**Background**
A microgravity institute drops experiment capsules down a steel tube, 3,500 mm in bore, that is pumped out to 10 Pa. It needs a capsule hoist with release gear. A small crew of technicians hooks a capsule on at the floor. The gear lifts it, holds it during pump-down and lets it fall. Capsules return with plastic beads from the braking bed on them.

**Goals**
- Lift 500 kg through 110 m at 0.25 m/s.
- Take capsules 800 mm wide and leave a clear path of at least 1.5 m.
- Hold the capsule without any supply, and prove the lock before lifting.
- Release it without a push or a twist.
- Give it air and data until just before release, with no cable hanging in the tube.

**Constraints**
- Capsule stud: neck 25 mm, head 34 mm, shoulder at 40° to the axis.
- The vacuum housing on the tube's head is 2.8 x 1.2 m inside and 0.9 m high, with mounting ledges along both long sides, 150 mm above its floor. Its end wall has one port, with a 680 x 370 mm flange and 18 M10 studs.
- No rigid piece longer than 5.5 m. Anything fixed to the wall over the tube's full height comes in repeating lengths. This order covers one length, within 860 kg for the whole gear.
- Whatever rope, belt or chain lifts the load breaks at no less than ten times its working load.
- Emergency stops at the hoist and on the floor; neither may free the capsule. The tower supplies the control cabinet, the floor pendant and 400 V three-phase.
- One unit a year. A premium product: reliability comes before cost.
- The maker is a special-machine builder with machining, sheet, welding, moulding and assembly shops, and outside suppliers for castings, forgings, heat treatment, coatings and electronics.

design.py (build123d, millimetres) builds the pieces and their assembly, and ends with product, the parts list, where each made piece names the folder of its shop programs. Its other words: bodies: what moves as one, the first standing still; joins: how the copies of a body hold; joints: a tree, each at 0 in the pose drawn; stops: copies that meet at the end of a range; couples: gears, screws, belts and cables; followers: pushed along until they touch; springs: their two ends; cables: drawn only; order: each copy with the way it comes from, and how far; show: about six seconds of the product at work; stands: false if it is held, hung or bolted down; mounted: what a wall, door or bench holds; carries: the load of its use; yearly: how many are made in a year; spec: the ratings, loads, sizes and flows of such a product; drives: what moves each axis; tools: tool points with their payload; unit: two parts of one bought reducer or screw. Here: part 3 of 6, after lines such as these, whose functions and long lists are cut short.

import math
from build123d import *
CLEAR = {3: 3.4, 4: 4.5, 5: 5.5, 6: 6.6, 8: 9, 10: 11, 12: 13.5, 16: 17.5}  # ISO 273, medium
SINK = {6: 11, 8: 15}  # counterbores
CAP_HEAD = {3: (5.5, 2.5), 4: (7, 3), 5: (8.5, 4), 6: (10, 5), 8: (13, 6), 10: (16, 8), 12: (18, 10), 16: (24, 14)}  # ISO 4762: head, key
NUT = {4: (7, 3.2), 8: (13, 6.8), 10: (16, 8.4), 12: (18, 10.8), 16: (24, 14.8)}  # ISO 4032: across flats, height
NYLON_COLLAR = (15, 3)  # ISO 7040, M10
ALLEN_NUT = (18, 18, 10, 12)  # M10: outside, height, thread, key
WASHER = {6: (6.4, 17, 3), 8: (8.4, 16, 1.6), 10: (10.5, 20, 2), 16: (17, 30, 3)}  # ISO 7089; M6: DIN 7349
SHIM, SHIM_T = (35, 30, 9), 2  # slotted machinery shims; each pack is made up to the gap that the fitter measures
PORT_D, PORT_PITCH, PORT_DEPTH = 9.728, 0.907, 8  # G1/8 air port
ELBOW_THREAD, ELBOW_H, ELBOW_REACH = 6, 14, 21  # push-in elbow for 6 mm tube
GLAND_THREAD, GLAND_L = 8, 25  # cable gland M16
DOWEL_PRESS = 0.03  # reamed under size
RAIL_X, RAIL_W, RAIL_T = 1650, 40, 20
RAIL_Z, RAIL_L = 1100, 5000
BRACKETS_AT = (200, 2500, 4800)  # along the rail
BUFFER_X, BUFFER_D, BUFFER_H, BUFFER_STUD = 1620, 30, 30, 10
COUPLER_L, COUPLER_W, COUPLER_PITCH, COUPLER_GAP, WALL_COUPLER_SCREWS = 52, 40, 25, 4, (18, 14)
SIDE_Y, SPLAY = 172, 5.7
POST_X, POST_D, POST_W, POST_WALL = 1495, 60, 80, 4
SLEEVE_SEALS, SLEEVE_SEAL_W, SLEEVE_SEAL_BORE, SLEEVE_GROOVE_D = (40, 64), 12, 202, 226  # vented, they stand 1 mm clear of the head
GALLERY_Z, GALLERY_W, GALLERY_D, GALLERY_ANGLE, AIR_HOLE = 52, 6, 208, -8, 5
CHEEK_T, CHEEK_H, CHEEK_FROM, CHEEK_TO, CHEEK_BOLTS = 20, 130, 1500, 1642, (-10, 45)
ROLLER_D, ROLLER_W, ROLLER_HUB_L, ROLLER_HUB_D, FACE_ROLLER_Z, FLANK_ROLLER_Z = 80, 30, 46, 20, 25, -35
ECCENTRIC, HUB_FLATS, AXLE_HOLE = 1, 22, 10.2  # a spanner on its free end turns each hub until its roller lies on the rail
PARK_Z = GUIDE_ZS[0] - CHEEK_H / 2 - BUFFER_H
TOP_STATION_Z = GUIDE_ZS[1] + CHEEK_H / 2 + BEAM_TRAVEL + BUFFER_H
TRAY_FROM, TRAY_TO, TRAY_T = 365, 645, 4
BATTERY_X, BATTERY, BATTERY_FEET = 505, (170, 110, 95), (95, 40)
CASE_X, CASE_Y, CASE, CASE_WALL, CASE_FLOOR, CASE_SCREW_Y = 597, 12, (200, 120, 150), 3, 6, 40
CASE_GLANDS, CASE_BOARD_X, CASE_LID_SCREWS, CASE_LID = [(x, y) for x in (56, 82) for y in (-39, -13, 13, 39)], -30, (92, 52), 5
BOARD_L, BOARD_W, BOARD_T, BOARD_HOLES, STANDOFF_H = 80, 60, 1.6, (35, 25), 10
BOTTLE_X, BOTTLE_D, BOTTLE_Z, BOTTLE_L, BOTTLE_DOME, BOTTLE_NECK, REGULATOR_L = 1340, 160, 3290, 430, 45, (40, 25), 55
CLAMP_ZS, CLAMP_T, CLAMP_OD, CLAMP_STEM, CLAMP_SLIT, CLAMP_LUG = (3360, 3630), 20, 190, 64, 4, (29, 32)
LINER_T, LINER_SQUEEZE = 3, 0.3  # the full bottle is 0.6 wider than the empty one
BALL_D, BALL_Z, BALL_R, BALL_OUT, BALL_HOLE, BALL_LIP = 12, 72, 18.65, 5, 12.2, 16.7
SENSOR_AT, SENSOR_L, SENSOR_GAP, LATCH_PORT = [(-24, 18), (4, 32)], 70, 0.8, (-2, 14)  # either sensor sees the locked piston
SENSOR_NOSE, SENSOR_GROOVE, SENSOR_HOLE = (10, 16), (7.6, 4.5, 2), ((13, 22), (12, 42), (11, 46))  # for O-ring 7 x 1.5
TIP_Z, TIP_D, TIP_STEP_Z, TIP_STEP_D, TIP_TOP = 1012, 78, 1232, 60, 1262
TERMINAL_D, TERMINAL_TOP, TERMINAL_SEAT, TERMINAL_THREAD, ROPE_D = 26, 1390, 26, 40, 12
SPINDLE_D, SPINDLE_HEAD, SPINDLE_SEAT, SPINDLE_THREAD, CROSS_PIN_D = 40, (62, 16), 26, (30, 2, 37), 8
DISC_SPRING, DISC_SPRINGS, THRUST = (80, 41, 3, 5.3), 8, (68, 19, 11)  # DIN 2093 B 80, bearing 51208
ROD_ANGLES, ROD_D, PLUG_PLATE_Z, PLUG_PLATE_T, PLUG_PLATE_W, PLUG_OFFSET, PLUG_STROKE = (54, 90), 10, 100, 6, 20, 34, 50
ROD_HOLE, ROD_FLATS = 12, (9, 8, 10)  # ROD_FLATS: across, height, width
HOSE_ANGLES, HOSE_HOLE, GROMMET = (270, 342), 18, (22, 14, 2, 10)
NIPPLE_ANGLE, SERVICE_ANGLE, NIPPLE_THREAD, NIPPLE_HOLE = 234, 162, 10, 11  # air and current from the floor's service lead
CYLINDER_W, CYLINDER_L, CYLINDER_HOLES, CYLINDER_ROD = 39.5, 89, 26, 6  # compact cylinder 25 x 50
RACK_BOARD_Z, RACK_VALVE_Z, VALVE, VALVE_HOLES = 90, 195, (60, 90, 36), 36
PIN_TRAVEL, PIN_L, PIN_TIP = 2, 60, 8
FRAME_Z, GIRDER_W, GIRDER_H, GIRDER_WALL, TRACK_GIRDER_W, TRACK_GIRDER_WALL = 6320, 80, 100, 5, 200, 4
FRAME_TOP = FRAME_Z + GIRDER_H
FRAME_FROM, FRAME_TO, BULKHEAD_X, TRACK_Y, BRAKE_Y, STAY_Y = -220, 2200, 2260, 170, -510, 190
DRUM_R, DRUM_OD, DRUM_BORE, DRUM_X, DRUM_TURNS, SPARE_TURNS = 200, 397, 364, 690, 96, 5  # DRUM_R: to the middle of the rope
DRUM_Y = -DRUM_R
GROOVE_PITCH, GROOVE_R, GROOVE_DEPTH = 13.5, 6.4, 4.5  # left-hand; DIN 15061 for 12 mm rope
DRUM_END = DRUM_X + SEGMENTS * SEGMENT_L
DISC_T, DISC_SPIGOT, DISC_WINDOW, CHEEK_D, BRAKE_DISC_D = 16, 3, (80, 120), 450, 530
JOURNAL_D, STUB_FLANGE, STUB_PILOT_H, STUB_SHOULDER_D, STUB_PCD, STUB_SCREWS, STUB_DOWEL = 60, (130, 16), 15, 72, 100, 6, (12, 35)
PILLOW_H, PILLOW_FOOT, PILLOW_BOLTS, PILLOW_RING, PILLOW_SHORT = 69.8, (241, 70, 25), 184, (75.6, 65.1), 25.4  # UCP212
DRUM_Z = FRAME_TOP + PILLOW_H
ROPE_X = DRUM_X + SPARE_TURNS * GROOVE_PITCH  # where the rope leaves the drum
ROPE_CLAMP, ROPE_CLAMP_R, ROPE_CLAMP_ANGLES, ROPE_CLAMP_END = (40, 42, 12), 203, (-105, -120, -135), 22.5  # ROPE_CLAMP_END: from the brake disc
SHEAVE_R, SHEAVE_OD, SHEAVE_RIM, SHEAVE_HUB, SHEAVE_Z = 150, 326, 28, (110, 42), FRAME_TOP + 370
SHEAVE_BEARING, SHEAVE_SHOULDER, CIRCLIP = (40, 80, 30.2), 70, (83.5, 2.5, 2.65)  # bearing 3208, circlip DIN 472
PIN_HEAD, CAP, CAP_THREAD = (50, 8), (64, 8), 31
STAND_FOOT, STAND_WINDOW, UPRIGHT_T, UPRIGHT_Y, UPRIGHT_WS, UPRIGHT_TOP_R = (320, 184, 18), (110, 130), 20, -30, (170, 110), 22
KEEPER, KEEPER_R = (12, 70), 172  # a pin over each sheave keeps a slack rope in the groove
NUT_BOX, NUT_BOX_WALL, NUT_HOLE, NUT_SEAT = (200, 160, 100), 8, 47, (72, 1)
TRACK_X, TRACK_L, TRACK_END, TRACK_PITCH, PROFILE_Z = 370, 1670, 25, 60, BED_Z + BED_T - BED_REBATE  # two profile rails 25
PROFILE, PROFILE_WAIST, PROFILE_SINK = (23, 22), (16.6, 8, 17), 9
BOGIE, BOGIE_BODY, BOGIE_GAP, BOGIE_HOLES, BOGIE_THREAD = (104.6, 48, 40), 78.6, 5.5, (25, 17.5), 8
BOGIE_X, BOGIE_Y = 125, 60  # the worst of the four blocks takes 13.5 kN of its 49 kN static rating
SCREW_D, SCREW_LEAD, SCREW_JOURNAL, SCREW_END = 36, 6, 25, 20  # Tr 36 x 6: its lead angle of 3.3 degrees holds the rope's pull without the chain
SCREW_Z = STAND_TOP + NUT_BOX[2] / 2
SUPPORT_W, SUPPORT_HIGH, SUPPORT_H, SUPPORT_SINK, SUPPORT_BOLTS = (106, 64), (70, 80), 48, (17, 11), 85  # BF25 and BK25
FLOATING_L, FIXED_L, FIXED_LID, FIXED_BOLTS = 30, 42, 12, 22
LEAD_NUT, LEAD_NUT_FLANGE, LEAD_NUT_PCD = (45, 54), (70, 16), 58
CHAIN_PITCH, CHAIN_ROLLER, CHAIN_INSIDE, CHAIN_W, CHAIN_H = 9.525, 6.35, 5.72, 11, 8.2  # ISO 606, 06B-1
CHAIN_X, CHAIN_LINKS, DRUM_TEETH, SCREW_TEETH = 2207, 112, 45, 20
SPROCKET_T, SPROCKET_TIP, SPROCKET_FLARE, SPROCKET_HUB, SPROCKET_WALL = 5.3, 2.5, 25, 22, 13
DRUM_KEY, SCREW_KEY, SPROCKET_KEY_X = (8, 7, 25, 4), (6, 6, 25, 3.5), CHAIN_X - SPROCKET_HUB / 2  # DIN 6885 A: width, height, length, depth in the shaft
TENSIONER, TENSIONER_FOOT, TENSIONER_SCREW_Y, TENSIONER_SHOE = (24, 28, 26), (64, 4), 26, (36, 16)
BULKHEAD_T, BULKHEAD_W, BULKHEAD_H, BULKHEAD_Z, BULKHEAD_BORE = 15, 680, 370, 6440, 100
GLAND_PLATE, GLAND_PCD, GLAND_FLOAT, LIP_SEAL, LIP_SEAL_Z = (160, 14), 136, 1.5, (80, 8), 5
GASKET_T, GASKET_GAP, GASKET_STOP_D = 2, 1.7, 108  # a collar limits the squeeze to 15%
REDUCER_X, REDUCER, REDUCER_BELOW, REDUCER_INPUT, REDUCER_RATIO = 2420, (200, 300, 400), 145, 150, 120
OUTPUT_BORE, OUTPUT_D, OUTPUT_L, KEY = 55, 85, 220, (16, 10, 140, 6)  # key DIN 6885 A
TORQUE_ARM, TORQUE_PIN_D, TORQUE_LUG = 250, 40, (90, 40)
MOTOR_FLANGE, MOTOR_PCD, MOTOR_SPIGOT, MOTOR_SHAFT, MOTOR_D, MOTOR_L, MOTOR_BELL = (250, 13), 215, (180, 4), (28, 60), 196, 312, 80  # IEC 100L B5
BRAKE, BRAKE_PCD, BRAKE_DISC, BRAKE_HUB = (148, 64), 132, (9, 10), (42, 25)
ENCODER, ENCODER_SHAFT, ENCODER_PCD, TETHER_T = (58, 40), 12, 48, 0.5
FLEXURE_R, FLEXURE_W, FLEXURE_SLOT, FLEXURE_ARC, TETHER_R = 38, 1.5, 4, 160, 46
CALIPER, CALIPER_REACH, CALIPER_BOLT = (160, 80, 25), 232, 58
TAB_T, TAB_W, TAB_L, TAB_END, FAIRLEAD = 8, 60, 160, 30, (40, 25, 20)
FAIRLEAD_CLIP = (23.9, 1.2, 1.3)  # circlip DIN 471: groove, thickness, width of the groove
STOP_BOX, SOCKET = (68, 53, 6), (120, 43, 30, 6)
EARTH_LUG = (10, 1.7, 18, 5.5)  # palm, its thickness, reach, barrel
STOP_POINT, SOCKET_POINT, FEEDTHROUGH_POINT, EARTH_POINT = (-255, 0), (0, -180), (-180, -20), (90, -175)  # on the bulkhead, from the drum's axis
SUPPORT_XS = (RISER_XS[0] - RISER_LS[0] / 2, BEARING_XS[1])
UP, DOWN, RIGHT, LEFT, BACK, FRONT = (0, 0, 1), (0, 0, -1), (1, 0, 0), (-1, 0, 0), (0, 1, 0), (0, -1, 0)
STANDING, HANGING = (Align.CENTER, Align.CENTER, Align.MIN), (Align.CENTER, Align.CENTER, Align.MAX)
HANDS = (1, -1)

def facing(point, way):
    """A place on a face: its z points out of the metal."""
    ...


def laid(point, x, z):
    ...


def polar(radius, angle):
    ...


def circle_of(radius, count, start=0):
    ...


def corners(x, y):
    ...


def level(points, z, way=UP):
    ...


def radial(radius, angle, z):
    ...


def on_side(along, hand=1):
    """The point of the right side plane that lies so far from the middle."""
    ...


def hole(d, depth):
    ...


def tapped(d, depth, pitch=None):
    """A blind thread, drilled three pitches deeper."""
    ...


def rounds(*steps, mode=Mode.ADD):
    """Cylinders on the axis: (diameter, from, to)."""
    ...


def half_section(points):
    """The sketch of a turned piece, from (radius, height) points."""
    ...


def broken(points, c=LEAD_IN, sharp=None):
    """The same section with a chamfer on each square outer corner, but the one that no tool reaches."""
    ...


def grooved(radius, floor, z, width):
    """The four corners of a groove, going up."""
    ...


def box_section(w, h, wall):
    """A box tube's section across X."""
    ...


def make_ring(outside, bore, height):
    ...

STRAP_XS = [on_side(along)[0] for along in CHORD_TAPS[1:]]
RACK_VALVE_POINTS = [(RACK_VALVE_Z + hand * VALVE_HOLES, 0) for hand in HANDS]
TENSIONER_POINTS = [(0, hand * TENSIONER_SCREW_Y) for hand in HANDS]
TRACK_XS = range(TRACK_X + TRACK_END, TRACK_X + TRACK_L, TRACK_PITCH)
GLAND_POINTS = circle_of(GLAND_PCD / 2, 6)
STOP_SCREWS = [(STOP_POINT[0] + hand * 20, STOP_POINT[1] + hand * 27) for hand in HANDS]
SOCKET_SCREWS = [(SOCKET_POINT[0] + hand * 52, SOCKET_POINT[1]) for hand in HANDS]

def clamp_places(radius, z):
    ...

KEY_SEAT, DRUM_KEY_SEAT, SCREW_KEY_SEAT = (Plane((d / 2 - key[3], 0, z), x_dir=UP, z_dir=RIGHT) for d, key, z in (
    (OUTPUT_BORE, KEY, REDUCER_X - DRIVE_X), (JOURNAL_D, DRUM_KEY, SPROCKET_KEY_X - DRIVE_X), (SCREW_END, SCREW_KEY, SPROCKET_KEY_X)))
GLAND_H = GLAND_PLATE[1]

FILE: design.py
SEAL_HOUSING_SECTION = broken([(JOURNAL_D / 2 + 2, -BULKHEAD_T), (BULKHEAD_BORE / 2 - GLAND_FLOAT, -BULKHEAD_T), (BULKHEAD_BORE / 2 - GLAND_FLOAT, -GASKET_GAP), (GASKET_STOP_D / 2, -GASKET_GAP),
                               (GASKET_STOP_D / 2, 0), (GLAND_PLATE[0] / 2, 0), (GLAND_PLATE[0] / 2, GLAND_H), (LIP_SEAL[0] / 2, GLAND_H), (LIP_SEAL[0] / 2, -LIP_SEAL_Z), (JOURNAL_D / 2 + 2, -LIP_SEAL_Z)], 1)


def make_seal_housing():
    """Two lip seals keep the vacuum where the drum's shaft leaves it. It floats on the bulkhead, and is centred on the shaft before it is screwed down."""
    with BuildPart() as housing:
        revolve(half_section(SEAL_HOUSING_SECTION), Axis.Z)
        with Locations(*level(GLAND_POINTS, GLAND_H)):
            hole(6 + 2 * GLAND_FLOAT, GLAND_H)
    return housing.part


def make_gasket():
    with BuildPart() as gasket:
        with BuildSketch():
            Circle(GLAND_PLATE[0] / 2)
            Circle(GASKET_STOP_D / 2 + GLAND_FLOAT + 0.5, mode=Mode.SUBTRACT)
            with Locations(*GLAND_POINTS):
                Circle(CLEAR[6] / 2, mode=Mode.SUBTRACT)
        extrude(amount=GASKET_T)
    return gasket.part


CAP_SECTION = broken([(CLEAR[16] / 2, 0), (CAP[0] / 2, 0), (CAP[0] / 2, CAP[1]), (CLEAR[16] / 2, CAP[1])], 1)


def make_end_cap():
    with BuildPart() as cap:
        revolve(half_section(CAP_SECTION), Axis.Z)
    return cap.part


ENCODER_POINTS = [(hand * ENCODER_PCD / 2, 0) for hand in HANDS]
BRAKE_POINTS = circle_of(BRAKE_PCD / 2, 3, 90)
TETHER_POINTS = [(x, -PILLOW_H - GIRDER_H / 4) for x, _ in ENCODER_POINTS]


def make_tether(outline, screw, points):
    """A spring coupling for an encoder's case: a narrow ring between two pairs of slots lets it follow the shaft's run-out, but not turn."""
    with BuildPart() as tether:
        with BuildSketch():
            add(outline)
            for hand, middles in zip(HANDS, ((0, 180), (90, 270))):
                for middle in middles:
                    SlotArc(CenterArc((0, 0), FLEXURE_R + hand * (FLEXURE_W + FLEXURE_SLOT) / 2, middle - FLEXURE_ARC / 2, FLEXURE_ARC), FLEXURE_SLOT, mode=Mode.SUBTRACT)
        extrude(amount=TETHER_T)
        for d, places in ((ENCODER_SHAFT + 8, [(0, 0)]), (CLEAR[3], ENCODER_POINTS), (CLEAR[screw], points)):
            with Locations(*level(places, TETHER_T)):
                hole(d, TETHER_T)
    return tether.part


def make_drum_tether():
    with BuildSketch() as outline:
        with Locations((0, TETHER_R)):
            RectangleRounded(2 * TETHER_R, TETHER_R + 12 - TETHER_POINTS[0][1], 8, align=(Align.CENTER, Align.MAX))
    return make_tether(outline.sketch, 5, TETHER_POINTS)


def make_motor_tether():
    with BuildSketch() as outline:
        Circle(BRAKE[0] / 2)
    return make_tether(outline.sketch, 6, BRAKE_POINTS)


# ---- Sheaves. One travels along the drum, one groove a turn; the other stands over the tube's axis
SHEAVE_W, GROOVE_MID = SHEAVE_HUB[1] / 2, SHEAVE_R - ROPE_D / 2 + GROOVE_R
BEARING_W, CIRCLIP_Z = SHEAVE_BEARING[2] / 2, SHEAVE_BEARING[2] / 2
SHEAVE_SECTION = [(SHEAVE_SHOULDER / 2, -SHEAVE_W), (SHEAVE_HUB[0] / 2, -SHEAVE_W), (SHEAVE_R - 20, -SHEAVE_RIM / 2), (SHEAVE_OD / 2 - 1, -SHEAVE_RIM / 2), (SHEAVE_OD / 2, 1 - SHEAVE_RIM / 2),
                  (SHEAVE_OD / 2, SHEAVE_RIM / 2 - 1), (SHEAVE_OD / 2 - 1, SHEAVE_RIM / 2), (SHEAVE_R - 20, SHEAVE_RIM / 2), (SHEAVE_HUB[0] / 2, SHEAVE_W),
                  (SHEAVE_BEARING[1] / 2 + 0.5, SHEAVE_W), (SHEAVE_BEARING[1] / 2, SHEAVE_W - 0.5),
                  *grooved(SHEAVE_BEARING[1] / 2, CIRCLIP[0] / 2, CIRCLIP_Z + CIRCLIP[2] / 2, CIRCLIP[2])[::-1], (SHEAVE_BEARING[1] / 2, -BEARING_W), (SHEAVE_SHOULDER / 2, -BEARING_W)]
GROOVE_FLARE = 20
GROOVE_SHOULDER = (GROOVE_MID - polar(GROOVE_R, GROOVE_FLARE)[1], polar(GROOVE_R, GROOVE_FLARE)[0])
GROOVE_MOUTH = (SHEAVE_OD / 2, GROOVE_SHOULDER[1] + (SHEAVE_OD / 2 - GROOVE_SHOULDER[0]) * math.tan(math.radians(GROOVE_FLARE)))


def make_sheave():
    with BuildPart() as sheave:
        revolve(half_section(SHEAVE_SECTION), Axis.Z)
        with BuildSketch(Plane.XZ):
            with BuildLine():
                low = [(r, -z) for r, z in (GROOVE_MOUTH, GROOVE_SHOULDER)]
                Polyline(GROOVE_SHOULDER, GROOVE_MOUTH, *low)
                ThreePointArc(low[1], (GROOVE_MID - GROOVE_R, 0), GROOVE_SHOULDER)
            make_face()
        revolve(axis=Axis.Z, mode=Mode.SUBTRACT)
    return sheave.part


AXLE_L, AXLE_SPACER_L = BEARING_W - UPRIGHT_Y + UPRIGHT_T - 1, -UPRIGHT_Y - BEARING_W
AXLE_SECTION = broken([(0, -PIN_HEAD[1]), (PIN_HEAD[0] / 2, -PIN_HEAD[1]), (PIN_HEAD[0] / 2, 0), (SHEAVE_BEARING[0] / 2, 0), (SHEAVE_BEARING[0] / 2, AXLE_L), (0, AXLE_L)], 1)
AXLE_SPACER_SECTION = broken([(SHEAVE_BEARING[0] / 2 + 0.1, 0), (PIN_HEAD[0] / 2, 0), (PIN_HEAD[0] / 2, AXLE_SPACER_L), (SHEAVE_BEARING[0] / 2 + 0.1, AXLE_SPACER_L)])


def make_axle():
    with BuildPart() as axle:
        revolve(half_section(AXLE_SECTION), Axis.Z)
        with Locations((0, 0, AXLE_L)):
            tapped(16, CAP_THREAD)
    return axle.part


def make_axle_spacer():
    with BuildPart() as spacer:
        revolve(half_section(AXLE_SPACER_SECTION), Axis.Z)
    return spacer.part


LOAD_PIN_L, LOAD_PIN_PLUG = UPRIGHT_T - 2 * UPRIGHT_Y - 1, (14, 28)
BOGIE_POINTS = corners(BOGIE_X, BOGIE_Y)
STAND_POINTS = [(x + dx, y + dy) for x, y in BOGIE_POINTS for dx, dy in corners(*BOGIE_HOLES)]


def make_stand_foot():
    """Its underside is milled after welding. It has the holes for the four blocks, and those for the pedestals."""
    with BuildPart() as foot:
        with BuildSketch():
            RectangleRounded(*STAND_FOOT[:2], 8)
            RectangleRounded(*STAND_WINDOW, 12, mode=Mode.SUBTRACT)
        extrude(amount=STAND_FOOT[2])
        for d, points in ((CLEAR[6], STAND_POINTS), (CLEAR[10], BOGIE_POINTS)):
            with Locations(*level(points, STAND_FOOT[2])):
                hole(d, STAND_FOOT[2])
    return foot.part


def make_upright():
    """Its origin lies on the sheave's axis."""
    with BuildPart() as upright:
        with BuildSketch() as outline:
            half = [*[(UPRIGHT_WS[0] / 2, SCREW_Z - SHEAVE_Z - hand * (NUT_BOX[2] / 2 + 5)) for hand in HANDS], (UPRIGHT_WS[1] / 2, 0), (UPRIGHT_TOP_R, KEEPER_R + UPRIGHT_TOP_R)]
            Polygon(*half, *[(-x, y) for x, y in half[::-1]], align=None)
            fillet(outline.vertices().group_by(Axis.Y)[-1], UPRIGHT_TOP_R / 2)
        extrude(amount=UPRIGHT_T)
        for d, y in ((SHEAVE_BEARING[0] + 0.04, 0), (KEEPER[0] - DOWEL_PRESS, KEEPER_R)):
            with Locations((0, y, UPRIGHT_T)):
                hole(d, UPRIGHT_T)
    return upright.part


UPRIGHT_BACK, LEAD_NUT_POINTS = UPRIGHT_T - UPRIGHT_Y, circle_of(LEAD_NUT_PCD / 2, 6)
NUT_FACE = laid((TRACK_Y - UPRIGHT_BACK, NUT_BOX[1] / 2, 0), RIGHT, BACK)


def make_nut_box():
    """It joins the upright to the foot. The rope pulls it against the flange of the nut, whose seat is milled after welding."""
    with BuildPart() as box:
        extrude(box_section(*NUT_BOX[1:], NUT_BOX_WALL), amount=NUT_BOX[0])
        with Locations(NUT_FACE):
            hole(NUT_HOLE, NUT_BOX[1])
            hole(*NUT_SEAT)
            with Locations(*LEAD_NUT_POINTS):
                hole(6, NUT_BOX_WALL)
    return box.part


# ---- Standard parts
def hexagon(across_flats, plane=Plane.XY):
    with BuildSketch(plane) as outline:
        RegularPolygon(across_flats / 2, 6, major_radius=False)
    return outline.sketch


def make_screw(d, length):
    head, key = CAP_HEAD[d]
    with BuildPart() as screw:
        revolve(half_section([(0, -length), (0.45 * d, -length), (d / 2, 0.05 * d - length), (d / 2, 0), (head / 2, 0), (head / 2, 0.9 * d), (head / 2 - 0.1 * d, d), (0, d)]), Axis.Z)
        extrude(hexagon(key, Plane.XY.offset(d)), amount=-0.55 * d, mode=Mode.SUBTRACT)
    return screw.part


def make_set_screw(d, length):
    with BuildPart() as screw:
        revolve(half_section([(0, -length), (d / 2 - 0.6, -length), (d / 2, 0.6 - length), (d / 2, 0), (0, 0)]), Axis.Z)
        extrude(hexagon(d / 2), amount=-d / 2, mode=Mode.SUBTRACT)
    return screw.part


def make_nut(d, sizes=NUT):
    across_flats, height = sizes[d]
    with BuildPart() as nut:
        extrude(hexagon(across_flats), amount=height)
        rounds((d, 0, height), mode=Mode.SUBTRACT)
    return nut.part


def make_axle_nut():
    with BuildPart() as nut:
        extrude(hexagon(NUT[10][0]), amount=NUT[10][1])
        rounds((NYLON_COLLAR[0], 0, NUT[10][1] + NYLON_COLLAR[1]))
        rounds((10, 0, NUT[10][1] + NYLON_COLLAR[1]), mode=Mode.SUBTRACT)
    return nut.part


def make_tie_rod_nut():
    """Captive behind the latch housing, and undone through it: the base then comes out of the shell with the board and the valves."""
    outside, high, thread, key = ALLEN_NUT
    with BuildPart() as nut:
        rounds((outside, 0, high))
        rounds((10, 0, thread), mode=Mode.SUBTRACT)
        extrude(hexagon(key, Plane.XY.offset(thread)), amount=high - thread, mode=Mode.SUBTRACT)
    return nut.part


def make_washer(d):
    bore, outside, thick = WASHER[d]
    return make_ring(outside, bore, thick)


def make_round(*steps, bore=None):
    with BuildPart() as part:
        rounds(*steps)
        if bore:
            rounds(bore, mode=Mode.SUBTRACT)
    return part.part


def make_dowel(d, length):
    with BuildPart() as dowel:
        Cylinder(d / 2, length, align=STANDING)
        chamfer(dowel.edges().filter_by(GeomType.CIRCLE), d / 10)
    return dowel.part


def make_buffer():
    return make_round((BUFFER_D, 0, BUFFER_H), (8, -BUFFER_STUD, 0))


def make_ball():
    with BuildPart() as ball:
        Sphere(BALL_D / 2)
    return ball.part


def make_o_ring(bore, cord):
    with BuildPart() as ring:
        Torus((bore + cord) / 2, cord / 2)
    return ring.part


def make_shim():
    """Its origin lies on the screw's axis."""
    long, wide, slot = SHIM
    with BuildPart() as shim:
        with BuildSketch():
            with Locations(((long - wide) / 2, 0)):
                RectangleRounded(long, wide, 3)
            Circle(slot / 2, mode=Mode.SUBTRACT)
            Rectangle(long, slot, align=(Align.MIN, Align.CENTER), mode=Mode.SUBTRACT)
        extrude(amount=SHIM_T)
    return shim.part


def make_gland():
    with BuildPart() as gland:
        extrude(hexagon(19), amount=3.5)
        rounds((16, -GLAND_THREAD, 0), (15.2, 0, GLAND_L), (21.2, 5.5, GLAND_L - 4))
        rounds((8, -GLAND_THREAD, GLAND_L), mode=Mode.SUBTRACT)
    return gland.part


def make_standoff():
    with BuildPart() as standoff:
        extrude(hexagon(5.5), amount=STANDOFF_H)
        rounds((3, -6, 0))
        rounds((3, STANDOFF_H - 7, STANDOFF_H), mode=Mode.SUBTRACT)
    return standoff.part


def make_elbow():
    """The tube goes in from +X."""
    with BuildPart() as elbow:
        extrude(hexagon(13), amount=5)
        rounds((PORT_D, -ELBOW_THREAD, 0), (12, 5, ELBOW_H + 6.6))
        with Locations(facing((0, 0, ELBOW_H), RIGHT)):
            rounds((11.6, 0, ELBOW_REACH))
            rounds((4, 0, 4), (6.2, 4, ELBOW_REACH), mode=Mode.SUBTRACT)
        rounds((4.4, -ELBOW_THREAD, ELBOW_H + 3), mode=Mode.SUBTRACT)
    return elbow.part


def make_sensor(d, length):
    """Its active face lies on z = 0."""
    with BuildPart() as sensor:
        rounds((d, 0, length - 10), (d - 2, length - 10, length))
    return sensor.part


def make_latch_sensor():
    """Its nose is sealed in the latch's chamber."""
    root, z, width = SENSOR_GROOVE
    nose = SENSOR_NOSE[0] - 0.04
    return make_round((root, 0, SENSOR_NOSE[1]), (nose, 0, z - width / 2), (nose, z + width / 2, SENSOR_NOSE[1]), (12, SENSOR_NOSE[1], SENSOR_L - 6), (10, SENSOR_L - 6, SENSOR_L))


def make_grommet():
    flange, bore, thick, deep = GROMMET
    return make_round((flange, 0, thick), (HOSE_HOLE + 0.4, -deep, 0), bore=(bore, -deep, thick))


def make_air_nipple():
    with BuildPart() as nipple:
        extrude(hexagon(14), amount=4)
        rounds((12, -NIPPLE_THREAD, 0), (7, 4, 16))
        rounds((6.2, -NIPPLE_THREAD, 2), (4, 2, 16), mode=Mode.SUBTRACT)
    return nipple.part


def make_service_socket():
    with BuildPart() as socket:
        extrude(hexagon(14), amount=4)
        rounds((12, -NIPPLE_THREAD, 14))
        rounds((10, 6, 14), mode=Mode.SUBTRACT)
    return socket.part


def make_earth_lug():
    palm, thick, reach, barrel = EARTH_LUG
    with BuildPart() as lug:
        with BuildSketch():
            Circle(palm / 2)
            Rectangle(reach - 7, 0.8 * barrel, align=(Align.MIN, Align.CENTER))
            Circle(3.2, mode=Mode.SUBTRACT)
        extrude(amount=thick)
        with Locations(facing((reach, 0, barrel / 2), RIGHT)):
            rounds((barrel, -8, 0))
            rounds((barrel - thick, -6.5, 0), mode=Mode.SUBTRACT)
    return lug.part


# ---- Bought units of the guides and the beam
def make_coupler(screws):
    """Half of an inductive coupler; its active face looks along +X."""
    with BuildPart() as coupler:
        Box(COUPLER_L, COUPLER_W, COUPLER_W, align=STANDING)
        chamfer(coupler.edges().filter_by(Axis.X), 2)
        with Locations((-COUPLER_PITCH / 2, 0)):
            rounds((12, COUPLER_W, COUPLER_W + 12))
        with Locations(*level(screws, 0, DOWN)):
            hole(5, 14)
    return coupler.part


ROLLER_FACE = (ROLLER_HUB_L - ROLLER_W) / 2


def make_roller():
    with BuildPart() as roller:
        rounds((ROLLER_D, ROLLER_FACE, ROLLER_FACE + ROLLER_W))
        chamfer(roller.edges().filter_by(GeomType.CIRCLE), 2)
        rounds((ROLLER_HUB_D + 0.06, 0, ROLLER_HUB_L), (32, 0, ROLLER_FACE + 2.2), (32, ROLLER_HUB_L - ROLLER_FACE - 2.2, ROLLER_HUB_L), mode=Mode.SUBTRACT)
    return roller.part


def make_roller_hub():
    """The eccentric bush, with the inner rings of the roller's two ball bearings."""
    with BuildPart() as hub:
        extrude(hexagon(HUB_FLATS, Plane.XY.offset(ROLLER_HUB_L)), amount=-ROLLER_FACE)
        rounds((ROLLER_HUB_D, 0, ROLLER_HUB_L), (25, 0, ROLLER_FACE + 2), (25, ROLLER_HUB_L - ROLLER_FACE - 2, ROLLER_HUB_L - ROLLER_FACE))
        with Locations((-ECCENTRIC, 0, ROLLER_HUB_L)):
            hole(10.05, ROLLER_HUB_L)
    return hub.part


def make_sleeve_seal():
    """A hollow ring whose stem lies in the sleeve's port. Air swells it inward."""
    inside, outside, wall = SLEEVE_SEAL_BORE / 2, SLEEVE_GROOVE_D / 2 - 0.02, 2
    with BuildPart() as seal:
        revolve(half_section(grooved(inside, outside, 0, SLEEVE_SEAL_W)), Axis.Z)
        with Locations(radial(outside - wall, 0, 0)):
            rounds((AIR_HOLE - 0.04, 0, 14))
            rounds((3, -wall, 14), mode=Mode.SUBTRACT)
        revolve(half_section(grooved(inside + wall, outside - wall, 0, SLEEVE_SEAL_W - 2 * wall)), Axis.Z, mode=Mode.SUBTRACT)
    return seal.part


def make_bottle_liner():
    with BuildPart() as liner:
        with BuildSketch():
            Circle(BOTTLE_D / 2 + LINER_T - LINER_SQUEEZE)
            Circle(BOTTLE_D / 2 - LINER_SQUEEZE, mode=Mode.SUBTRACT)
            Rectangle(BOTTLE_D, CLAMP_SLIT, align=(Align.MAX, Align.CENTER), mode=Mode.SUBTRACT)
        extrude(amount=CLAMP_T)
    return liner.part


def make_contact_barrel():
    with BuildPart() as barrel:
        rounds((4, PIN_TIP, PIN_TIP + PIN_L))
        rounds((2.05, PIN_TIP, 2 * PIN_TIP), (2.85, 2 * PIN_TIP, 3 * PIN_TIP + 2 * PIN_TRAVEL), mode=Mode.SUBTRACT)
    return barrel.part


def make_contact_plunger():
    with BuildPart() as plunger:
        rounds((2, 0, 2 * PIN_TIP), (2.8, 2 * PIN_TIP, 3 * PIN_TIP))
        fillet(plunger.edges().sort_by(Axis.Z)[0], 0.8)
    return plunger.part


BATTERY_SOCKETS = [(BATTERY[0] / 2 - 20, y) for y in (-30, 30)] + [(20 - BATTERY[0] / 2, 0)]


def make_battery():
    with BuildPart() as battery:
        Box(*BATTERY, align=STANDING)
        fillet(battery.edges().filter_by(Axis.Z), 6)
        Box(2 * BATTERY_FEET[0] + 16, BATTERY[1] - 14, TRAY_T, align=STANDING)
        with Locations(*level(corners(*BATTERY_FEET), TRAY_T)):
            hole(CLEAR[4], TRAY_T)
        with Locations(*BATTERY_SOCKETS):
            rounds((14, BATTERY[2], BATTERY[2] + 12))
    return battery.part


CASE_SCREW_POINTS = [(x - CASE_X, hand * CASE_SCREW_Y) for x in STRAP_XS for hand in HANDS]
CASE_BOARD_POINTS = [(CASE_BOARD_X + x, y) for x, y in corners(*BOARD_HOLES)]
CASE_H = CASE[2] - CASE_LID

def make_case():
    with BuildPart() as case:
        with BuildSketch():
            RectangleRounded(*CASE[:2], 8)
        extrude(amount=CASE_H)
        with BuildSketch(Plane.XY.offset(CASE_FLOOR)):
            RectangleRounded(CASE[0] - 2 * CASE_WALL, CASE[1] - 2 * CASE_WALL, 5)
            with Locations(*corners(*CASE_LID_SCREWS)):
                Circle(6, mode=Mode.SUBTRACT)
        extrude(amount=CASE_H, mode=Mode.SUBTRACT)
        for d, points in ((CLEAR[5], CASE_SCREW_POINTS), (3, CASE_BOARD_POINTS), (16, CASE_GLANDS)):
            with Locations(*level(points, CASE_FLOOR)):
                hole(d, CASE_FLOOR)
        with Locations(*level(corners(*CASE_LID_SCREWS), CASE_H)):
            hole(4, 14)
    return case.part


def make_case_lid():
    with BuildPart() as lid:
        with BuildSketch():
            RectangleRounded(*CASE[:2], 8)
            with Locations(*corners(*CASE_LID_SCREWS)):
                Circle(CLEAR[4] / 2, mode=Mode.SUBTRACT)
        extrude(amount=CASE_LID)
    return lid.part


def make_bottle():
    """It hangs neck down."""
    with BuildPart() as bottle:
        Cylinder(BOTTLE_D / 2, BOTTLE_L, align=STANDING)
        fillet(bottle.edges().filter_by(GeomType.CIRCLE), BOTTLE_DOME)
        rounds((BOTTLE_NECK[0], -BOTTLE_NECK[1], 0))
        revolve(half_section([(0, -BOTTLE_NECK[1]), (9, -BOTTLE_NECK[1]), (9, 10), (BOTTLE_D / 4, 10), (BOTTLE_D / 2 - 6, BOTTLE_DOME), (BOTTLE_D / 2 - 6, BOTTLE_L - BOTTLE_DOME),
                              (BOTTLE_D / 4, BOTTLE_L - 10), (0, BOTTLE_L - 10)]), Axis.Z, mode=Mode.SUBTRACT)
    return bottle.part


REGULATOR_STUBS = [(hand * 10, -REGULATOR_L / 2 + step * 10) for step in HANDS for hand in HANDS]  # air valve's lead, gallery air, seal air, dump valve's lead


def make_regulator():
    """With its gauge, the dump valve and the air valve in series, and a sequence valve: the seals swell before the gallery fills, and are vented before the head leaves."""
    with BuildPart() as regulator:
        Box(BOTTLE_NECK[0], BOTTLE_NECK[0], REGULATOR_L, align=HANGING)
        rounds((18, 0, 20))
        with Locations(facing((0, 0, -REGULATOR_L / 2), RIGHT)):
            rounds((40, BOTTLE_NECK[0] / 2 + 6, BOTTLE_NECK[0] / 2 + 28), (12, 0, BOTTLE_NECK[0] / 2 + 6))
        with Locations(*[facing((0, y, z), LEFT) for y, z in REGULATOR_STUBS]):
            rounds((14, 0, BOTTLE_NECK[0]))
    return regulator.part


# ---- Bought units of the head
def make_thrust_shaft_washer():
    """With its cage of balls."""
    return make_round((THRUST[0], 0, THRUST[2] / 2), (THRUST[0] - 6, 0, THRUST[2]), bore=(SPINDLE_D, 0, THRUST[2]))


def make_thrust_housing_washer():
    return make_round((THRUST[0], THRUST[2], THRUST[1]), bore=(SPINDLE_D + 2, 0, THRUST[1]))


def make_disc_spring():
    outside, bore, thick, high = DISC_SPRING
    with BuildPart() as spring:
        revolve(half_section([(outside / 2 - 0.5, 0), (outside / 2, 0), (outside / 2, thick), (bore / 2 + 0.5, high), (bore / 2, high), (bore / 2, high - thick)]), Axis.Z)
    return spring.part


TERMINAL_Z = TIP_TOP - TERMINAL_SEAT
TERMINAL_L = TERMINAL_TOP - TERMINAL_Z


def make_terminal():
    with BuildPart() as terminal:
        revolve(half_section([(0, -TERMINAL_THREAD), (12, -TERMINAL_THREAD), (12, 0), (TERMINAL_D / 2, 0), (TERMINAL_D / 2, TERMINAL_L - 25), (ROPE_D / 2 + 3, TERMINAL_L),
                              (ROPE_D / 2, TERMINAL_L), (ROPE_D / 2, TERMINAL_SEAT), (0, TERMINAL_SEAT)]), Axis.Z)
    return terminal.part


def make_valve_block():
    """Four solenoid valves on one manifold: latch, plug cylinder, blow-out and capsule air. A shuttle valve feeds it from the dock or the nipple. X lies along its screws."""
    with BuildPart() as block:
        Box(VALVE[1], VALVE[0], VALVE[2], align=STANDING)
        with Locations(*level([(x - RACK_VALVE_Z, y) for x, y in RACK_VALVE_POINTS], VALVE[2])):
            hole(CLEAR[4], VALVE[2])
        with Locations(*level([(x, 0) for x in (-24, -12, 0, 12, 24)], VALVE[2])):
            Box(1, VALVE[0], 20, align=HANGING, mode=Mode.SUBTRACT)
    return block.part


CYLINDER_CAP, CYLINDER_PISTON = 14, 11


def make_cylinder_body():
    """Its front face lies on z = 0, and the rod comes out below."""
    with BuildPart() as body:
        with BuildSketch():
            RectangleRounded(CYLINDER_W, CYLINDER_W, 4)
            with Locations(*corners(CYLINDER_HOLES / 2, CYLINDER_HOLES / 2)):
                Circle(2.1, mode=Mode.SUBTRACT)
        extrude(amount=CYLINDER_L)
        rounds((ROD_D + 0.06, 0, CYLINDER_CAP), (25, CYLINDER_CAP, CYLINDER_CAP + CYLINDER_PISTON + PLUG_STROKE), mode=Mode.SUBTRACT)
    return body.part


def make_cylinder_rod():
    piston = CYLINDER_CAP + PLUG_STROKE
    with BuildPart() as rod:
        rounds((ROD_D, -CYLINDER_ROD, piston), (24.94, piston, piston + CYLINDER_PISTON))
        rounds((6, -CYLINDER_ROD, 12 - CYLINDER_ROD), mode=Mode.SUBTRACT)
        with Locations(*[radial(ROD_FLATS[0] / 2, angle, -CYLINDER_ROD) for angle in (0, 180)]):
            Box(ROD_D, ROD_D, ROD_D, align=STANDING, mode=Mode.SUBTRACT)
    return rod.part


def make_service_plug():
    """Air and data for the capsule; it hangs under the plug plate."""
    with BuildPart() as plug:
        extrude(hexagon(22), amount=-6)
        rounds((12, 0, PLUG_PLATE_T + 4), (18, -20, -6), (12, -28, -20))
        with Locations(facing((0, 0, -13), RIGHT)):
            rounds((10, 0, 24))
    return plug.part


# ---- Bought units of the winch
PILLOW_BODY, PILLOW_HUB = 45, 68


def make_pillow_block():
    """The shaft lies along Z, and the foot under -Y."""
    with BuildPart() as block:
        with BuildSketch():
            Circle(PILLOW_HUB)
            with Locations((0, -PILLOW_H)):
                Trapezoid(2 * PILLOW_HUB + 14, PILLOW_H, 84, align=(Align.CENTER, Align.MIN))
        extrude(amount=PILLOW_BODY / 2, both=True)
        with BuildSketch(Plane((0, -PILLOW_H, 0), x_dir=RIGHT, z_dir=BACK)):
            RectangleRounded(*PILLOW_FOOT[:2], 20)
            with GridLocations(PILLOW_BOLTS, 1, 2, 1):
                SlotOverall(25, 20, mode=Mode.SUBTRACT)
        extrude(amount=PILLOW_FOOT[2])
        rounds((PILLOW_RING[0] + 0.06, -PILLOW_BODY, PILLOW_BODY), (PILLOW_RING[0] + 14.06, -8.03, 8.03), (100, 14, PILLOW_BODY), (100, -PILLOW_BODY, -14), mode=Mode.SUBTRACT)
    return block.part


GRUB_Z, GRUB_ANGLES = PILLOW_RING[1] - PILLOW_SHORT - 8, (30, 150)


def make_pillow_ring():
    """The insert's inner ring, with its row of balls."""
    with BuildPart() as ring:
        rounds((PILLOW_RING[0], -PILLOW_SHORT, PILLOW_RING[1] - PILLOW_SHORT), (PILLOW_RING[0] + 14, -8, 8))
        rounds((JOURNAL_D, -PILLOW_RING[1], PILLOW_RING[1]), mode=Mode.SUBTRACT)
        with Locations(*[radial(PILLOW_RING[0] / 2, angle, GRUB_Z) for angle in GRUB_ANGLES]):
            hole(10, 12)
    return ring.part


def make_caliper():
    """Springs close its self-centring jaws on the disc; its origin lies on the girder."""
    reach, mid = DRUM_Y - BRAKE_Y - CALIPER_REACH, DRUM_Z - FRAME_TOP
    with BuildPart() as caliper:
        Box(*CALIPER, align=STANDING)
        Box(CALIPER[1], CALIPER[1], mid + 40, align=STANDING)
        with Locations((0, -reach, mid)):
            Box(CALIPER[1], reach, 70, align=(Align.CENTER, Align.MIN, Align.CENTER))
            Box(DISC_T + 2, reach - CALIPER[1] / 2, 70, align=(Align.CENTER, Align.MIN, Align.CENTER), mode=Mode.SUBTRACT)
        with Locations(facing((0, 0, mid + 40), UP)):
            rounds((76, 0, 110))
        with Locations(*level([(hand * CALIPER_BOLT, 0) for hand in HANDS], CALIPER[2])):
            hole(CLEAR[16], CALIPER[2])
    return caliper.part


def make_encoder():
    with BuildPart() as encoder:
        rounds((ENCODER[0], 0, ENCODER[1]))
        rounds((18.06, 0, ENCODER[1] - 6), (26.06, 9.97, 20.03), mode=Mode.SUBTRACT)
        with Locations(*level(ENCODER_POINTS, 0, DOWN)):
            hole(3, 8)
    return encoder.part


def make_encoder_hub():
    return make_round((18, 0, ENCODER[1] - 8), (26, 10, 20), bore=(ENCODER_SHAFT, 0, ENCODER[1]))


def make_lip_seal():
    inside, outside, wide = JOURNAL_D / 2, LIP_SEAL[0] / 2, LIP_SEAL[1]
    with BuildPart() as seal:
        revolve(half_section([(inside + 2, 0), (outside, 0), (outside, wide), (outside - 2.5, wide), (outside - 2.5, 2), (inside + 3, 2), (inside + 3, wide - 0.5), (inside + 2, wide - 0.5),
                              (inside, wide - 2.5), (inside + 2, 2)]), Axis.Z)
    return seal.part


# The reducer's origin lies on the drum's axis, with the product's axes
REDUCER_WALL, REDUCER_WHEEL, REDUCER_PINION, INPUT_D, BRAKE_BORE = 12, 224, 75.6, 45, 25
MOTOR_Y = -REDUCER[1] / 2 - 40
MOTOR_SEAT, BRAKE_SEAT = laid((0, MOTOR_Y, REDUCER_INPUT), RIGHT, BACK), laid((0, REDUCER[1] / 2, REDUCER_INPUT), RIGHT, BACK)
MOTOR_POINTS = circle_of(MOTOR_PCD / 2, 4, 45)
INPUT_L = REDUCER[1] / 2 - MOTOR_Y


def make_reducer():
    with BuildPart() as housing:
        with Locations((0, 0, -REDUCER_BELOW)):
            Box(*REDUCER, align=STANDING)
        fillet(housing.edges().filter_by(Axis.X), 25)
        with BuildSketch(Plane.YZ.offset(-REDUCER[0] / 2)):
            with Locations((TORQUE_ARM / 2 + TORQUE_LUG[0] / 2, 0)):
                SlotOverall(TORQUE_ARM, TORQUE_LUG[0])
            with Locations((TORQUE_ARM, 0)):
                Circle(TORQUE_PIN_D / 2, mode=Mode.SUBTRACT)
        extrude(amount=TORQUE_LUG[1])
        with Locations(MOTOR_SEAT):
            rounds((MOTOR_FLANGE[0], 0, 20), (MOTOR_SPIGOT[0], 20, 45))
        with Locations((0, 0, REDUCER_WALL - REDUCER_BELOW)):
            Box(*[size - 2 * REDUCER_WALL for size in REDUCER], align=STANDING, mode=Mode.SUBTRACT)
        with Locations(facing((0, 0, 0), RIGHT)):
            rounds((OUTPUT_D + 0.06, -OUTPUT_L, OUTPUT_L), mode=Mode.SUBTRACT)
        with Locations(MOTOR_SEAT):
            rounds((INPUT_D + 0.06, 0, INPUT_L), (MOTOR_SPIGOT[0] + 0.04, 0, MOTOR_SPIGOT[1] + 1), mode=Mode.SUBTRACT)
        with Locations(*[MOTOR_SEAT * place for place in level(MOTOR_POINTS, 0, DOWN)]):
            hole(12, 20)
        with Locations(*[BRAKE_SEAT * place for place in level(BRAKE_POINTS, 0)]):
            hole(6, REDUCER_WALL - 1)
    return housing.part


def make_reducer_output():
    inner = REDUCER[0] / 2 - REDUCER_WALL - 0.05
    with BuildPart() as output:
        rounds((OUTPUT_D, -OUTPUT_L / 2, OUTPUT_L / 2), (OUTPUT_D + 20, -inner, inner), (REDUCER_WHEEL, -25, 25))
        rounds((OUTPUT_BORE, -OUTPUT_L, OUTPUT_L), mode=Mode.SUBTRACT)
        Box(OUTPUT_BORE / 2 + KEY[1] - KEY[3] + 0.3, KEY[0], OUTPUT_L, align=(Align.MIN, Align.CENTER, Align.CENTER), mode=Mode.SUBTRACT)
    return output.part


def make_reducer_input():
    """From the motor's flange: a keyed bore for the motor, and at the far end seats for the brake and the encoder."""
    near, far = -MOTOR_Y - REDUCER[1] / 2 + REDUCER_WALL + 0.05, INPUT_L - REDUCER_WALL - 0.05
    with BuildPart() as shaft:
        rounds((INPUT_D, MOTOR_SPIGOT[1] + 2, INPUT_L - 1), (INPUT_D + 12, near, near + 20), (INPUT_D + 12, far - 20, far), (REDUCER_PINION, -MOTOR_Y - 40, -MOTOR_Y + 40),
               (BRAKE_BORE + 8, INPUT_L - 1, INPUT_L + BRAKE_DISC[0]), (BRAKE_BORE, INPUT_L, INPUT_L + BRAKE_DISC[0] + BRAKE_HUB[1] + 4),
               (ENCODER_SHAFT, INPUT_L, INPUT_L + BRAKE[1] + TETHER_T + ENCODER[1] - 10))
        with Locations((0, 0, INPUT_L + BRAKE_DISC[0] + 2)):
            Box(BRAKE_BORE / 2 + 3, 8, BRAKE_HUB[1] - 4, align=(Align.MIN, Align.CENTER, Align.MIN))
        rounds((MOTOR_SHAFT[0], 0, MOTOR_SHAFT[1] + 2), mode=Mode.SUBTRACT)
        Box(MOTOR_SHAFT[0] / 2 + 3.3, 8, MOTOR_SHAFT[1], align=(Align.MIN, Align.CENTER, Align.MIN), mode=Mode.SUBTRACT)
    return shaft.part


def make_key(wide, high, long, _):
    with BuildPart() as key:
        with BuildSketch():
            SlotOverall(long, wide)
        extrude(amount=high)
    return key.part


TERMINAL_BOX = (105, 150, -115)  # width, reach from the axis, place along it


def make_motor():
    with BuildPart() as motor:
        with BuildSketch(Plane.XY.offset(-50)):
            Circle(0.44 * MOTOR_D)
            with PolarLocations(0.45 * MOTOR_D, 24):
                Rectangle(0.09 * MOTOR_D, 4)
        extrude(amount=50 + MOTOR_BELL - MOTOR_L)
        rounds((MOTOR_FLANGE[0], -MOTOR_FLANGE[1], 0), (MOTOR_SPIGOT[0], -50, MOTOR_SPIGOT[1]), (MOTOR_D, -MOTOR_L, MOTOR_BELL - MOTOR_L))
        with Locations((0, -TERMINAL_BOX[1], TERMINAL_BOX[2])):
            Box(TERMINAL_BOX[0], TERMINAL_BOX[1] / 2, TERMINAL_BOX[0], align=(Align.CENTER, Align.MIN, Align.CENTER))
        with Locations(*level(MOTOR_POINTS, 0)):
            hole(15, MOTOR_FLANGE[1])
        rounds((MOTOR_SHAFT[0] + 0.06, 30 - MOTOR_L, MOTOR_SPIGOT[1]), (90.6, -210.05, -59.95), mode=Mode.SUBTRACT)
    return motor.part


def make_motor_rotor():
    with BuildPart() as rotor:
        rounds((MOTOR_SHAFT[0], 32 - MOTOR_L, MOTOR_SHAFT[1]), (90, -210, -60))
        with Locations((0, 0, 8)):
            Box(MOTOR_SHAFT[0] / 2 + 3, 8, MOTOR_SHAFT[1] - 12, align=(Align.MIN, Align.CENTER, Align.MIN))
    return rotor.part


def make_brake():
    disc = sum(BRAKE_DISC)
    with BuildPart() as brake:
        rounds((BRAKE[0], 0, BRAKE_DISC[0] - 0.1), (BRAKE[0], disc + 0.1, BRAKE[1]))
        with Locations(*BRAKE_POINTS):
            rounds((11, 0, disc + 1))
            rounds((6.4, 0, BRAKE[1]), mode=Mode.SUBTRACT)
        rounds((BRAKE_HUB[0] + 1, 0, BRAKE[1]), (95, BRAKE[1] - 4, BRAKE[1]), mode=Mode.SUBTRACT)
    return brake.part


def make_brake_rotor():
    with BuildPart() as rotor:
        rounds((BRAKE_PCD - 13, BRAKE_DISC[0], sum(BRAKE_DISC)), (BRAKE_HUB[0], BRAKE_DISC[0], BRAKE_DISC[0] + BRAKE_HUB[1]))
        rounds((BRAKE_BORE, 0, BRAKE[1]), mode=Mode.SUBTRACT)
        Box(BRAKE_BORE / 2 + 3.3, 8, BRAKE[1], align=(Align.MIN, Align.CENTER, Align.MIN), mode=Mode.SUBTRACT)
    return rotor.part


def pitch_radius(teeth):
    return CHAIN_PITCH / 2 / math.sin(math.pi / teeth)


CHAIN_RUN = Vector(0, TRACK_Y - DRUM_Y, SCREW_Z - DRUM_Z)
CHAIN_TILT = math.degrees(math.atan2(CHAIN_RUN.Z, CHAIN_RUN.Y))
CHAIN_LEAN = math.degrees(math.asin((pitch_radius(DRUM_TEETH) - pitch_radius(SCREW_TEETH)) / CHAIN_RUN.length))


def sprocket_screws(radius):
    return [radial(radius, angle - CHAIN_TILT, -SPROCKET_HUB / 2 - 3) for angle in (90, 180)]


def make_sprocket(teeth, bore, key):
    """The key drives it; two set screws only keep its place."""
    radius, seat = pitch_radius(teeth), 0.505 * CHAIN_ROLLER
    side, back = polar(seat, SPROCKET_FLARE)
    mouth = side + (back + SPROCKET_TIP + 0.5) * math.tan(math.radians(SPROCKET_FLARE))
    with BuildPart() as sprocket:
        with BuildSketch():
            Circle(radius + SPROCKET_TIP)
            with PolarLocations(radius, teeth, start_angle=180):
                Circle(seat, mode=Mode.SUBTRACT)
                Polygon((-back, -side), (SPROCKET_TIP + 0.5, -mouth), (SPROCKET_TIP + 0.5, mouth), (-back, side), align=None, mode=Mode.SUBTRACT)
        extrude(amount=SPROCKET_T / 2, both=True)
        rounds((bore + 2 * SPROCKET_WALL, -SPROCKET_HUB - SPROCKET_T / 2, 0))
        rounds((bore + 0.02, -2 * SPROCKET_HUB, SPROCKET_T), mode=Mode.SUBTRACT)
        with Locations(Rot(0, 0, -CHAIN_TILT)):
            Box(bore / 2 + key[1] - key[3] + 0.3, key[0], 4 * SPROCKET_HUB, align=(Align.MIN, Align.CENTER, Align.CENTER), mode=Mode.SUBTRACT)
        with Locations(*sprocket_screws(bore / 2 + SPROCKET_WALL)):
            hole(8, SPROCKET_WALL + 2)
    return sprocket.part


def chain_loop(grown):
    big, small = pitch_radius(DRUM_TEETH) + grown, pitch_radius(SCREW_TEETH) + grown
    (ax, ay), (bx, by) = polar(big, 90 - CHAIN_LEAN), polar(small, 90 - CHAIN_LEAN)
    bx += CHAIN_RUN.length
    with BuildSketch() as loop:
        with BuildLine():
            Line((ax, ay), (bx, by))
            ThreePointArc((bx, by), (CHAIN_RUN.length + small, 0), (bx, -by))
            Line((bx, -by), (ax, -ay))
            ThreePointArc((ax, -ay), (-big, 0), (ax, ay))
        make_face()
    return loop.sketch


def chain_pins():
    """Over the top, from the far side of one sprocket to that of the other; then their mirror images."""
    big = [Vector(polar(pitch_radius(DRUM_TEETH), 180 - 360 * k / DRUM_TEETH)) for k in range(round(DRUM_TEETH * (90 + CHAIN_LEAN) / 360) + 1)]
    small = [Vector(polar(pitch_radius(SCREW_TEETH), 360 * k / SCREW_TEETH)) + Vector(CHAIN_RUN.length, 0) for k in range(round(SCREW_TEETH * (90 - CHAIN_LEAN) / 360) + 1)]
    links = CHAIN_LINKS // 2 - len(big) - len(small) + 2
    upper = big + [big[-1] + (small[-1] - big[-1]) * k / links for k in range(1, links)] + small[::-1]
    return upper + [Vector(pin.X, -pin.Y) for pin in upper[1:-1]]


def make_chain():
    band = chain_loop(CHAIN_H / 2) - chain_loop(-CHAIN_H / 2)
    with BuildPart() as chain:
        extrude(band, amount=CHAIN_W / 2, both=True)
        extrude(band, amount=CHAIN_INSIDE / 2, both=True, mode=Mode.SUBTRACT)
        with Locations(*chain_pins()):
            Cylinder(CHAIN_ROLLER / 2, CHAIN_INSIDE)
    return chain.part


def make_tensioner():
    """A spring lifts its shoe against the lower run; its switch opens if the chain comes off."""
    along, up = polar(1, CHAIN_TILT + CHAIN_LEAN)
    shoe_z = DRUM_Z - FRAME_TOP + (STAY_Y * up - pitch_radius(DRUM_TEETH) - (CHAIN_H + TENSIONER_SHOE[0]) / 2) / along
    with BuildPart() as tensioner:
        Box(*TENSIONER, align=STANDING)
        Box(TENSIONER[0], *TENSIONER_FOOT, align=STANDING)
        with Locations(facing((0, 0, shoe_z), RIGHT)):
            Cylinder(TENSIONER_SHOE[0] / 2, TENSIONER_SHOE[1])
        with Locations(*level(TENSIONER_POINTS, TENSIONER_FOOT[1])):
            hole(CLEAR[5], TENSIONER_FOOT[1])
    return tensioner.part


SCREW_FROM, SCREW_TO = SUPPORT_XS[0] + FLOATING_L / 2 + 1, SUPPORT_XS[1] - FIXED_L / 2 - FIXED_LID - 0.05
LOCK_NUT_X, LOCK_NUT = SUPPORT_XS[1] + FIXED_L / 2 + 0.05, (40, 16)


def make_lead_screw():
    """Its z is the product's x."""
    with BuildPart() as screw:
        rounds((SCREW_JOURNAL, SCREW_FROM - FLOATING_L, LOCK_NUT_X + LOCK_NUT[1] + 4), (SCREW_D, SCREW_FROM, SCREW_TO), (SCREW_END, LOCK_NUT_X, CHAIN_X + 6))
        with BuildSketch(SCREW_KEY_SEAT):
            SlotOverall(SCREW_KEY[2], SCREW_KEY[0])
        extrude(amount=SCREW_KEY[1], mode=Mode.SUBTRACT)
    return screw.part


def make_lead_nut():
    with BuildPart() as nut:
        rounds((LEAD_NUT_FLANGE[0], 0, LEAD_NUT_FLANGE[1]), (LEAD_NUT[0], LEAD_NUT_FLANGE[1] - LEAD_NUT[1], 0))
        rounds((SCREW_D + 0.1, -LEAD_NUT[1], LEAD_NUT[1]), mode=Mode.SUBTRACT)
        with Locations(*level(LEAD_NUT_POINTS, LEAD_NUT_FLANGE[1])):
            hole(7, LEAD_NUT_FLANGE[1])
    return nut.part


def make_screw_support(length, points, lid=0):
    with BuildPart() as support:
        for wide, high in zip(SUPPORT_W, SUPPORT_HIGH):
            Box(length, wide, high, align=STANDING)
        with Locations(facing((-length / 2, 0, SUPPORT_H), LEFT)):
            if lid:
                Box(SUPPORT_W[1] - 2, SUPPORT_W[1] - 2, lid, align=STANDING)
            rounds((SCREW_JOURNAL + 0.04, -length, length), mode=Mode.SUBTRACT)
        with Locations(*level(points, SUPPORT_HIGH[0])):
            hole(CLEAR[10], SUPPORT_HIGH[0])
            hole(*SUPPORT_SINK)
    return support.part


def profile_section(play):
    (wide, high), (waist, low, top) = PROFILE, PROFILE_WAIST
    half = [(wide / 2 + play, -play), (wide / 2 + play, low), (waist / 2 + play, low + 3), (waist / 2 + play, top - 3), (wide / 2 + play, top), (wide / 2 + play, high + play)]
    with BuildSketch(Plane.YZ) as section:
        Polygon(*half, *[(-y, z) for y, z in half[::-1]], align=None)
    return section.sketch


def make_profile_rail():
    with BuildPart() as rail:
        extrude(profile_section(0), amount=TRACK_L)
        with Locations(*level([(x - TRACK_X, 0) for x in TRACK_XS], PROFILE[1])):
            hole(7, PROFILE[1])
            hole(SINK[6], PROFILE_SINK)
    return rail.part


def make_bogie():
    with BuildPart() as bogie:
        with Locations((0, 0, BOGIE_GAP)):
            Box(BOGIE_BODY, BOGIE[1], BOGIE[2] - BOGIE_GAP, align=STANDING)
            Box(BOGIE[0], BOGIE[1] - 2, BOGIE[2] - BOGIE_GAP - 2, align=STANDING)
        extrude(profile_section(0.05), amount=BOGIE[0], both=True, mode=Mode.SUBTRACT)
        with Locations(*level(corners(*BOGIE_HOLES), BOGIE[2])):
            hole(6, BOGIE_THREAD)
    return bogie.part


def make_load_pin():
    """The fixed sheave's axle, with strain gauges in it."""
    return make_round((PIN_HEAD[0], -PIN_HEAD[1], 0), (LOAD_PIN_PLUG[0], -LOAD_PIN_PLUG[1], 0), (SHEAVE_BEARING[0], 0, LOAD_PIN_L), bore=(16, LOAD_PIN_L - CAP_THREAD, LOAD_PIN_L))


RACE_D = sum(SHEAVE_BEARING[:2]) / 2


def make_sheave_outer_ring():
    with BuildPart() as ring:
        rounds((SHEAVE_BEARING[1], -BEARING_W, BEARING_W))
        rounds((RACE_D - 6 + 0.06, -BEARING_W, BEARING_W), (RACE_D + 8.06, -10.03, 10.03), mode=Mode.SUBTRACT)
    return ring.part


def make_sheave_inner_ring():
    return make_round((RACE_D - 6, -BEARING_W, BEARING_W), (RACE_D + 8, -10, 10), bore=(SHEAVE_BEARING[0], -BEARING_W, BEARING_W))


def make_circlip():
    with BuildPart() as clip:
        with BuildSketch():
            Circle(CIRCLIP[0] / 2)
            Circle(CIRCLIP[0] / 2 - 7, mode=Mode.SUBTRACT)
            Rectangle(CIRCLIP[0], 16, align=(Align.MIN, Align.CENTER), mode=Mode.SUBTRACT)
        extrude(amount=CIRCLIP[1])
    return clip.part


def make_fairlead_clip():
    with BuildPart() as clip:
        with BuildSketch():
            Circle(FAIRLEAD_CLIP[0] / 2 + 3)
            Circle(FAIRLEAD_CLIP[0] / 2, mode=Mode.SUBTRACT)
            Rectangle(FAIRLEAD[1], 4, align=(Align.MIN, Align.CENTER), mode=Mode.SUBTRACT)
        extrude(amount=FAIRLEAD_CLIP[1])
    return clip.part


WOUND_TURNS, ROPE_CLAMP_Z = DRUM_TURNS - 3, DRUM_END - ROPE_CLAMP_END - ROPE_X


def make_wound_rope():
    side, web = ROPE_D / 2 * math.tan(math.radians(22.5)), DRUM_OD / 2 + 1
    turn = [(web, -GROOVE_PITCH / 2), (DRUM_R + side, -ROPE_D / 2), (DRUM_R + ROPE_D / 2, -side), (DRUM_R + ROPE_D / 2, side), (DRUM_R + side, ROPE_D / 2), (web, GROOVE_PITCH / 2)]
    middles = [k * GROOVE_PITCH for k in range(1, WOUND_TURNS + 1)] + [ROPE_CLAMP_Z - GROOVE_PITCH, ROPE_CLAMP_Z + GROOVE_PITCH]
    outside = list(dict.fromkeys((r, middle + z) for middle in middles for r, z in turn))
    with BuildPart() as rope:
        revolve(half_section([(DRUM_OD / 2, outside[0][1]), *outside, (DRUM_OD / 2, outside[-1][1])]), Axis.Z)
        with Locations(*clamp_places(web + 1, ROPE_CLAMP_Z)):
            hole(CLEAR[10], 4)
    return rope.part


def make_stop_box():
    side, high, floor = STOP_BOX
    with BuildPart() as box:
        with BuildSketch():
            RectangleRounded(side, side, 5)
        extrude(amount=high)
        rounds((29.5, high, high + 11))
        with Locations(*level([(x - STOP_POINT[0], y - STOP_POINT[1]) for x, y in STOP_SCREWS], high)):
            hole(CLEAR[4], high)
            hole(9, high - floor)
    return box.part


def make_stop_head():
    with BuildPart() as head:
        rounds((40, STOP_BOX[1] + 20, STOP_BOX[1] + 39))
        fillet(head.edges().sort_by(Axis.Z)[-1], 8)
        rounds((22, STOP_BOX[1] + 11, STOP_BOX[1] + 20))
    return head.part


def make_socket():
    """The base connector: the control cabinet's cable plugs in here."""
    with BuildPart() as socket:
        with BuildSketch():
            RectangleRounded(*SOCKET[:2], 5)
            with Locations(*[(x - SOCKET_POINT[0], 0) for x, _ in SOCKET_SCREWS]):
                Circle(CLEAR[6] / 2, mode=Mode.SUBTRACT)
        extrude(amount=SOCKET[3])
        Box(SOCKET[0] - 30, SOCKET[1], SOCKET[2], align=STANDING)
        with Locations((0, 0, SOCKET[2])):
            Box(SOCKET[0] - 38, SOCKET[1] - 8, 12, align=HANGING, mode=Mode.SUBTRACT)
    return socket.part


def make_feedthrough():
    with BuildPart() as feedthrough:
        extrude(hexagon(32), amount=8)
        rounds((24, -BULKHEAD_T - 6, 22))
    return feedthrough.part


# ---- Where the pieces go
def both(places):
    """The right side's copies, then the left side's."""
    return [Rot(0, 0, turn) * place for turn in (0, 180) for place in places]


def within(frames, places):
    return [frame * place for frame in frames for place in places]


def on_axis(*heights):
    return [Pos(0, 0, z) for z in heights]


def upright(x, z, y=0):
    """A plate that stands across the beam."""
    return laid((x, y, z), BACK, RIGHT)


def along_side(along, hand, z, up=UP):
    return laid((*on_side(along, hand), z), (*polar(1, -hand * SPLAY), 0), up)


def on_post(points, x, way):
    return both([facing((x, y, z), way) for y, z in points])


def on_drum(x, way=RIGHT):
    return laid((x, DRUM_Y, DRUM_Z), BACK, way)


def on_screw(x):
    return laid((x, TRACK_Y, SCREW_Z), BACK, RIGHT)


def on_track(points, z, x=0):
    return [Pos(x + along, TRACK_Y + y, z) for along, y in points]


POST_OUT, CHEEK_Y = POST_X + POST_D, POST_W / 2 + CHEEK_T
BRACKETS = both([upright(RAIL_X + RAIL_W + SHIM_T, RAIL_Z + z) for z in BRACKETS_AT])
FISHPLATES = both([laid((RAIL_X + RAIL_W, 0, RAIL_Z + RAIL_L), DOWN, RIGHT)])
STATIONS = both([Pos(0, 0, PARK_Z), Pos(0, 0, TOP_STATION_Z) * Rot(180, 0, 0)])
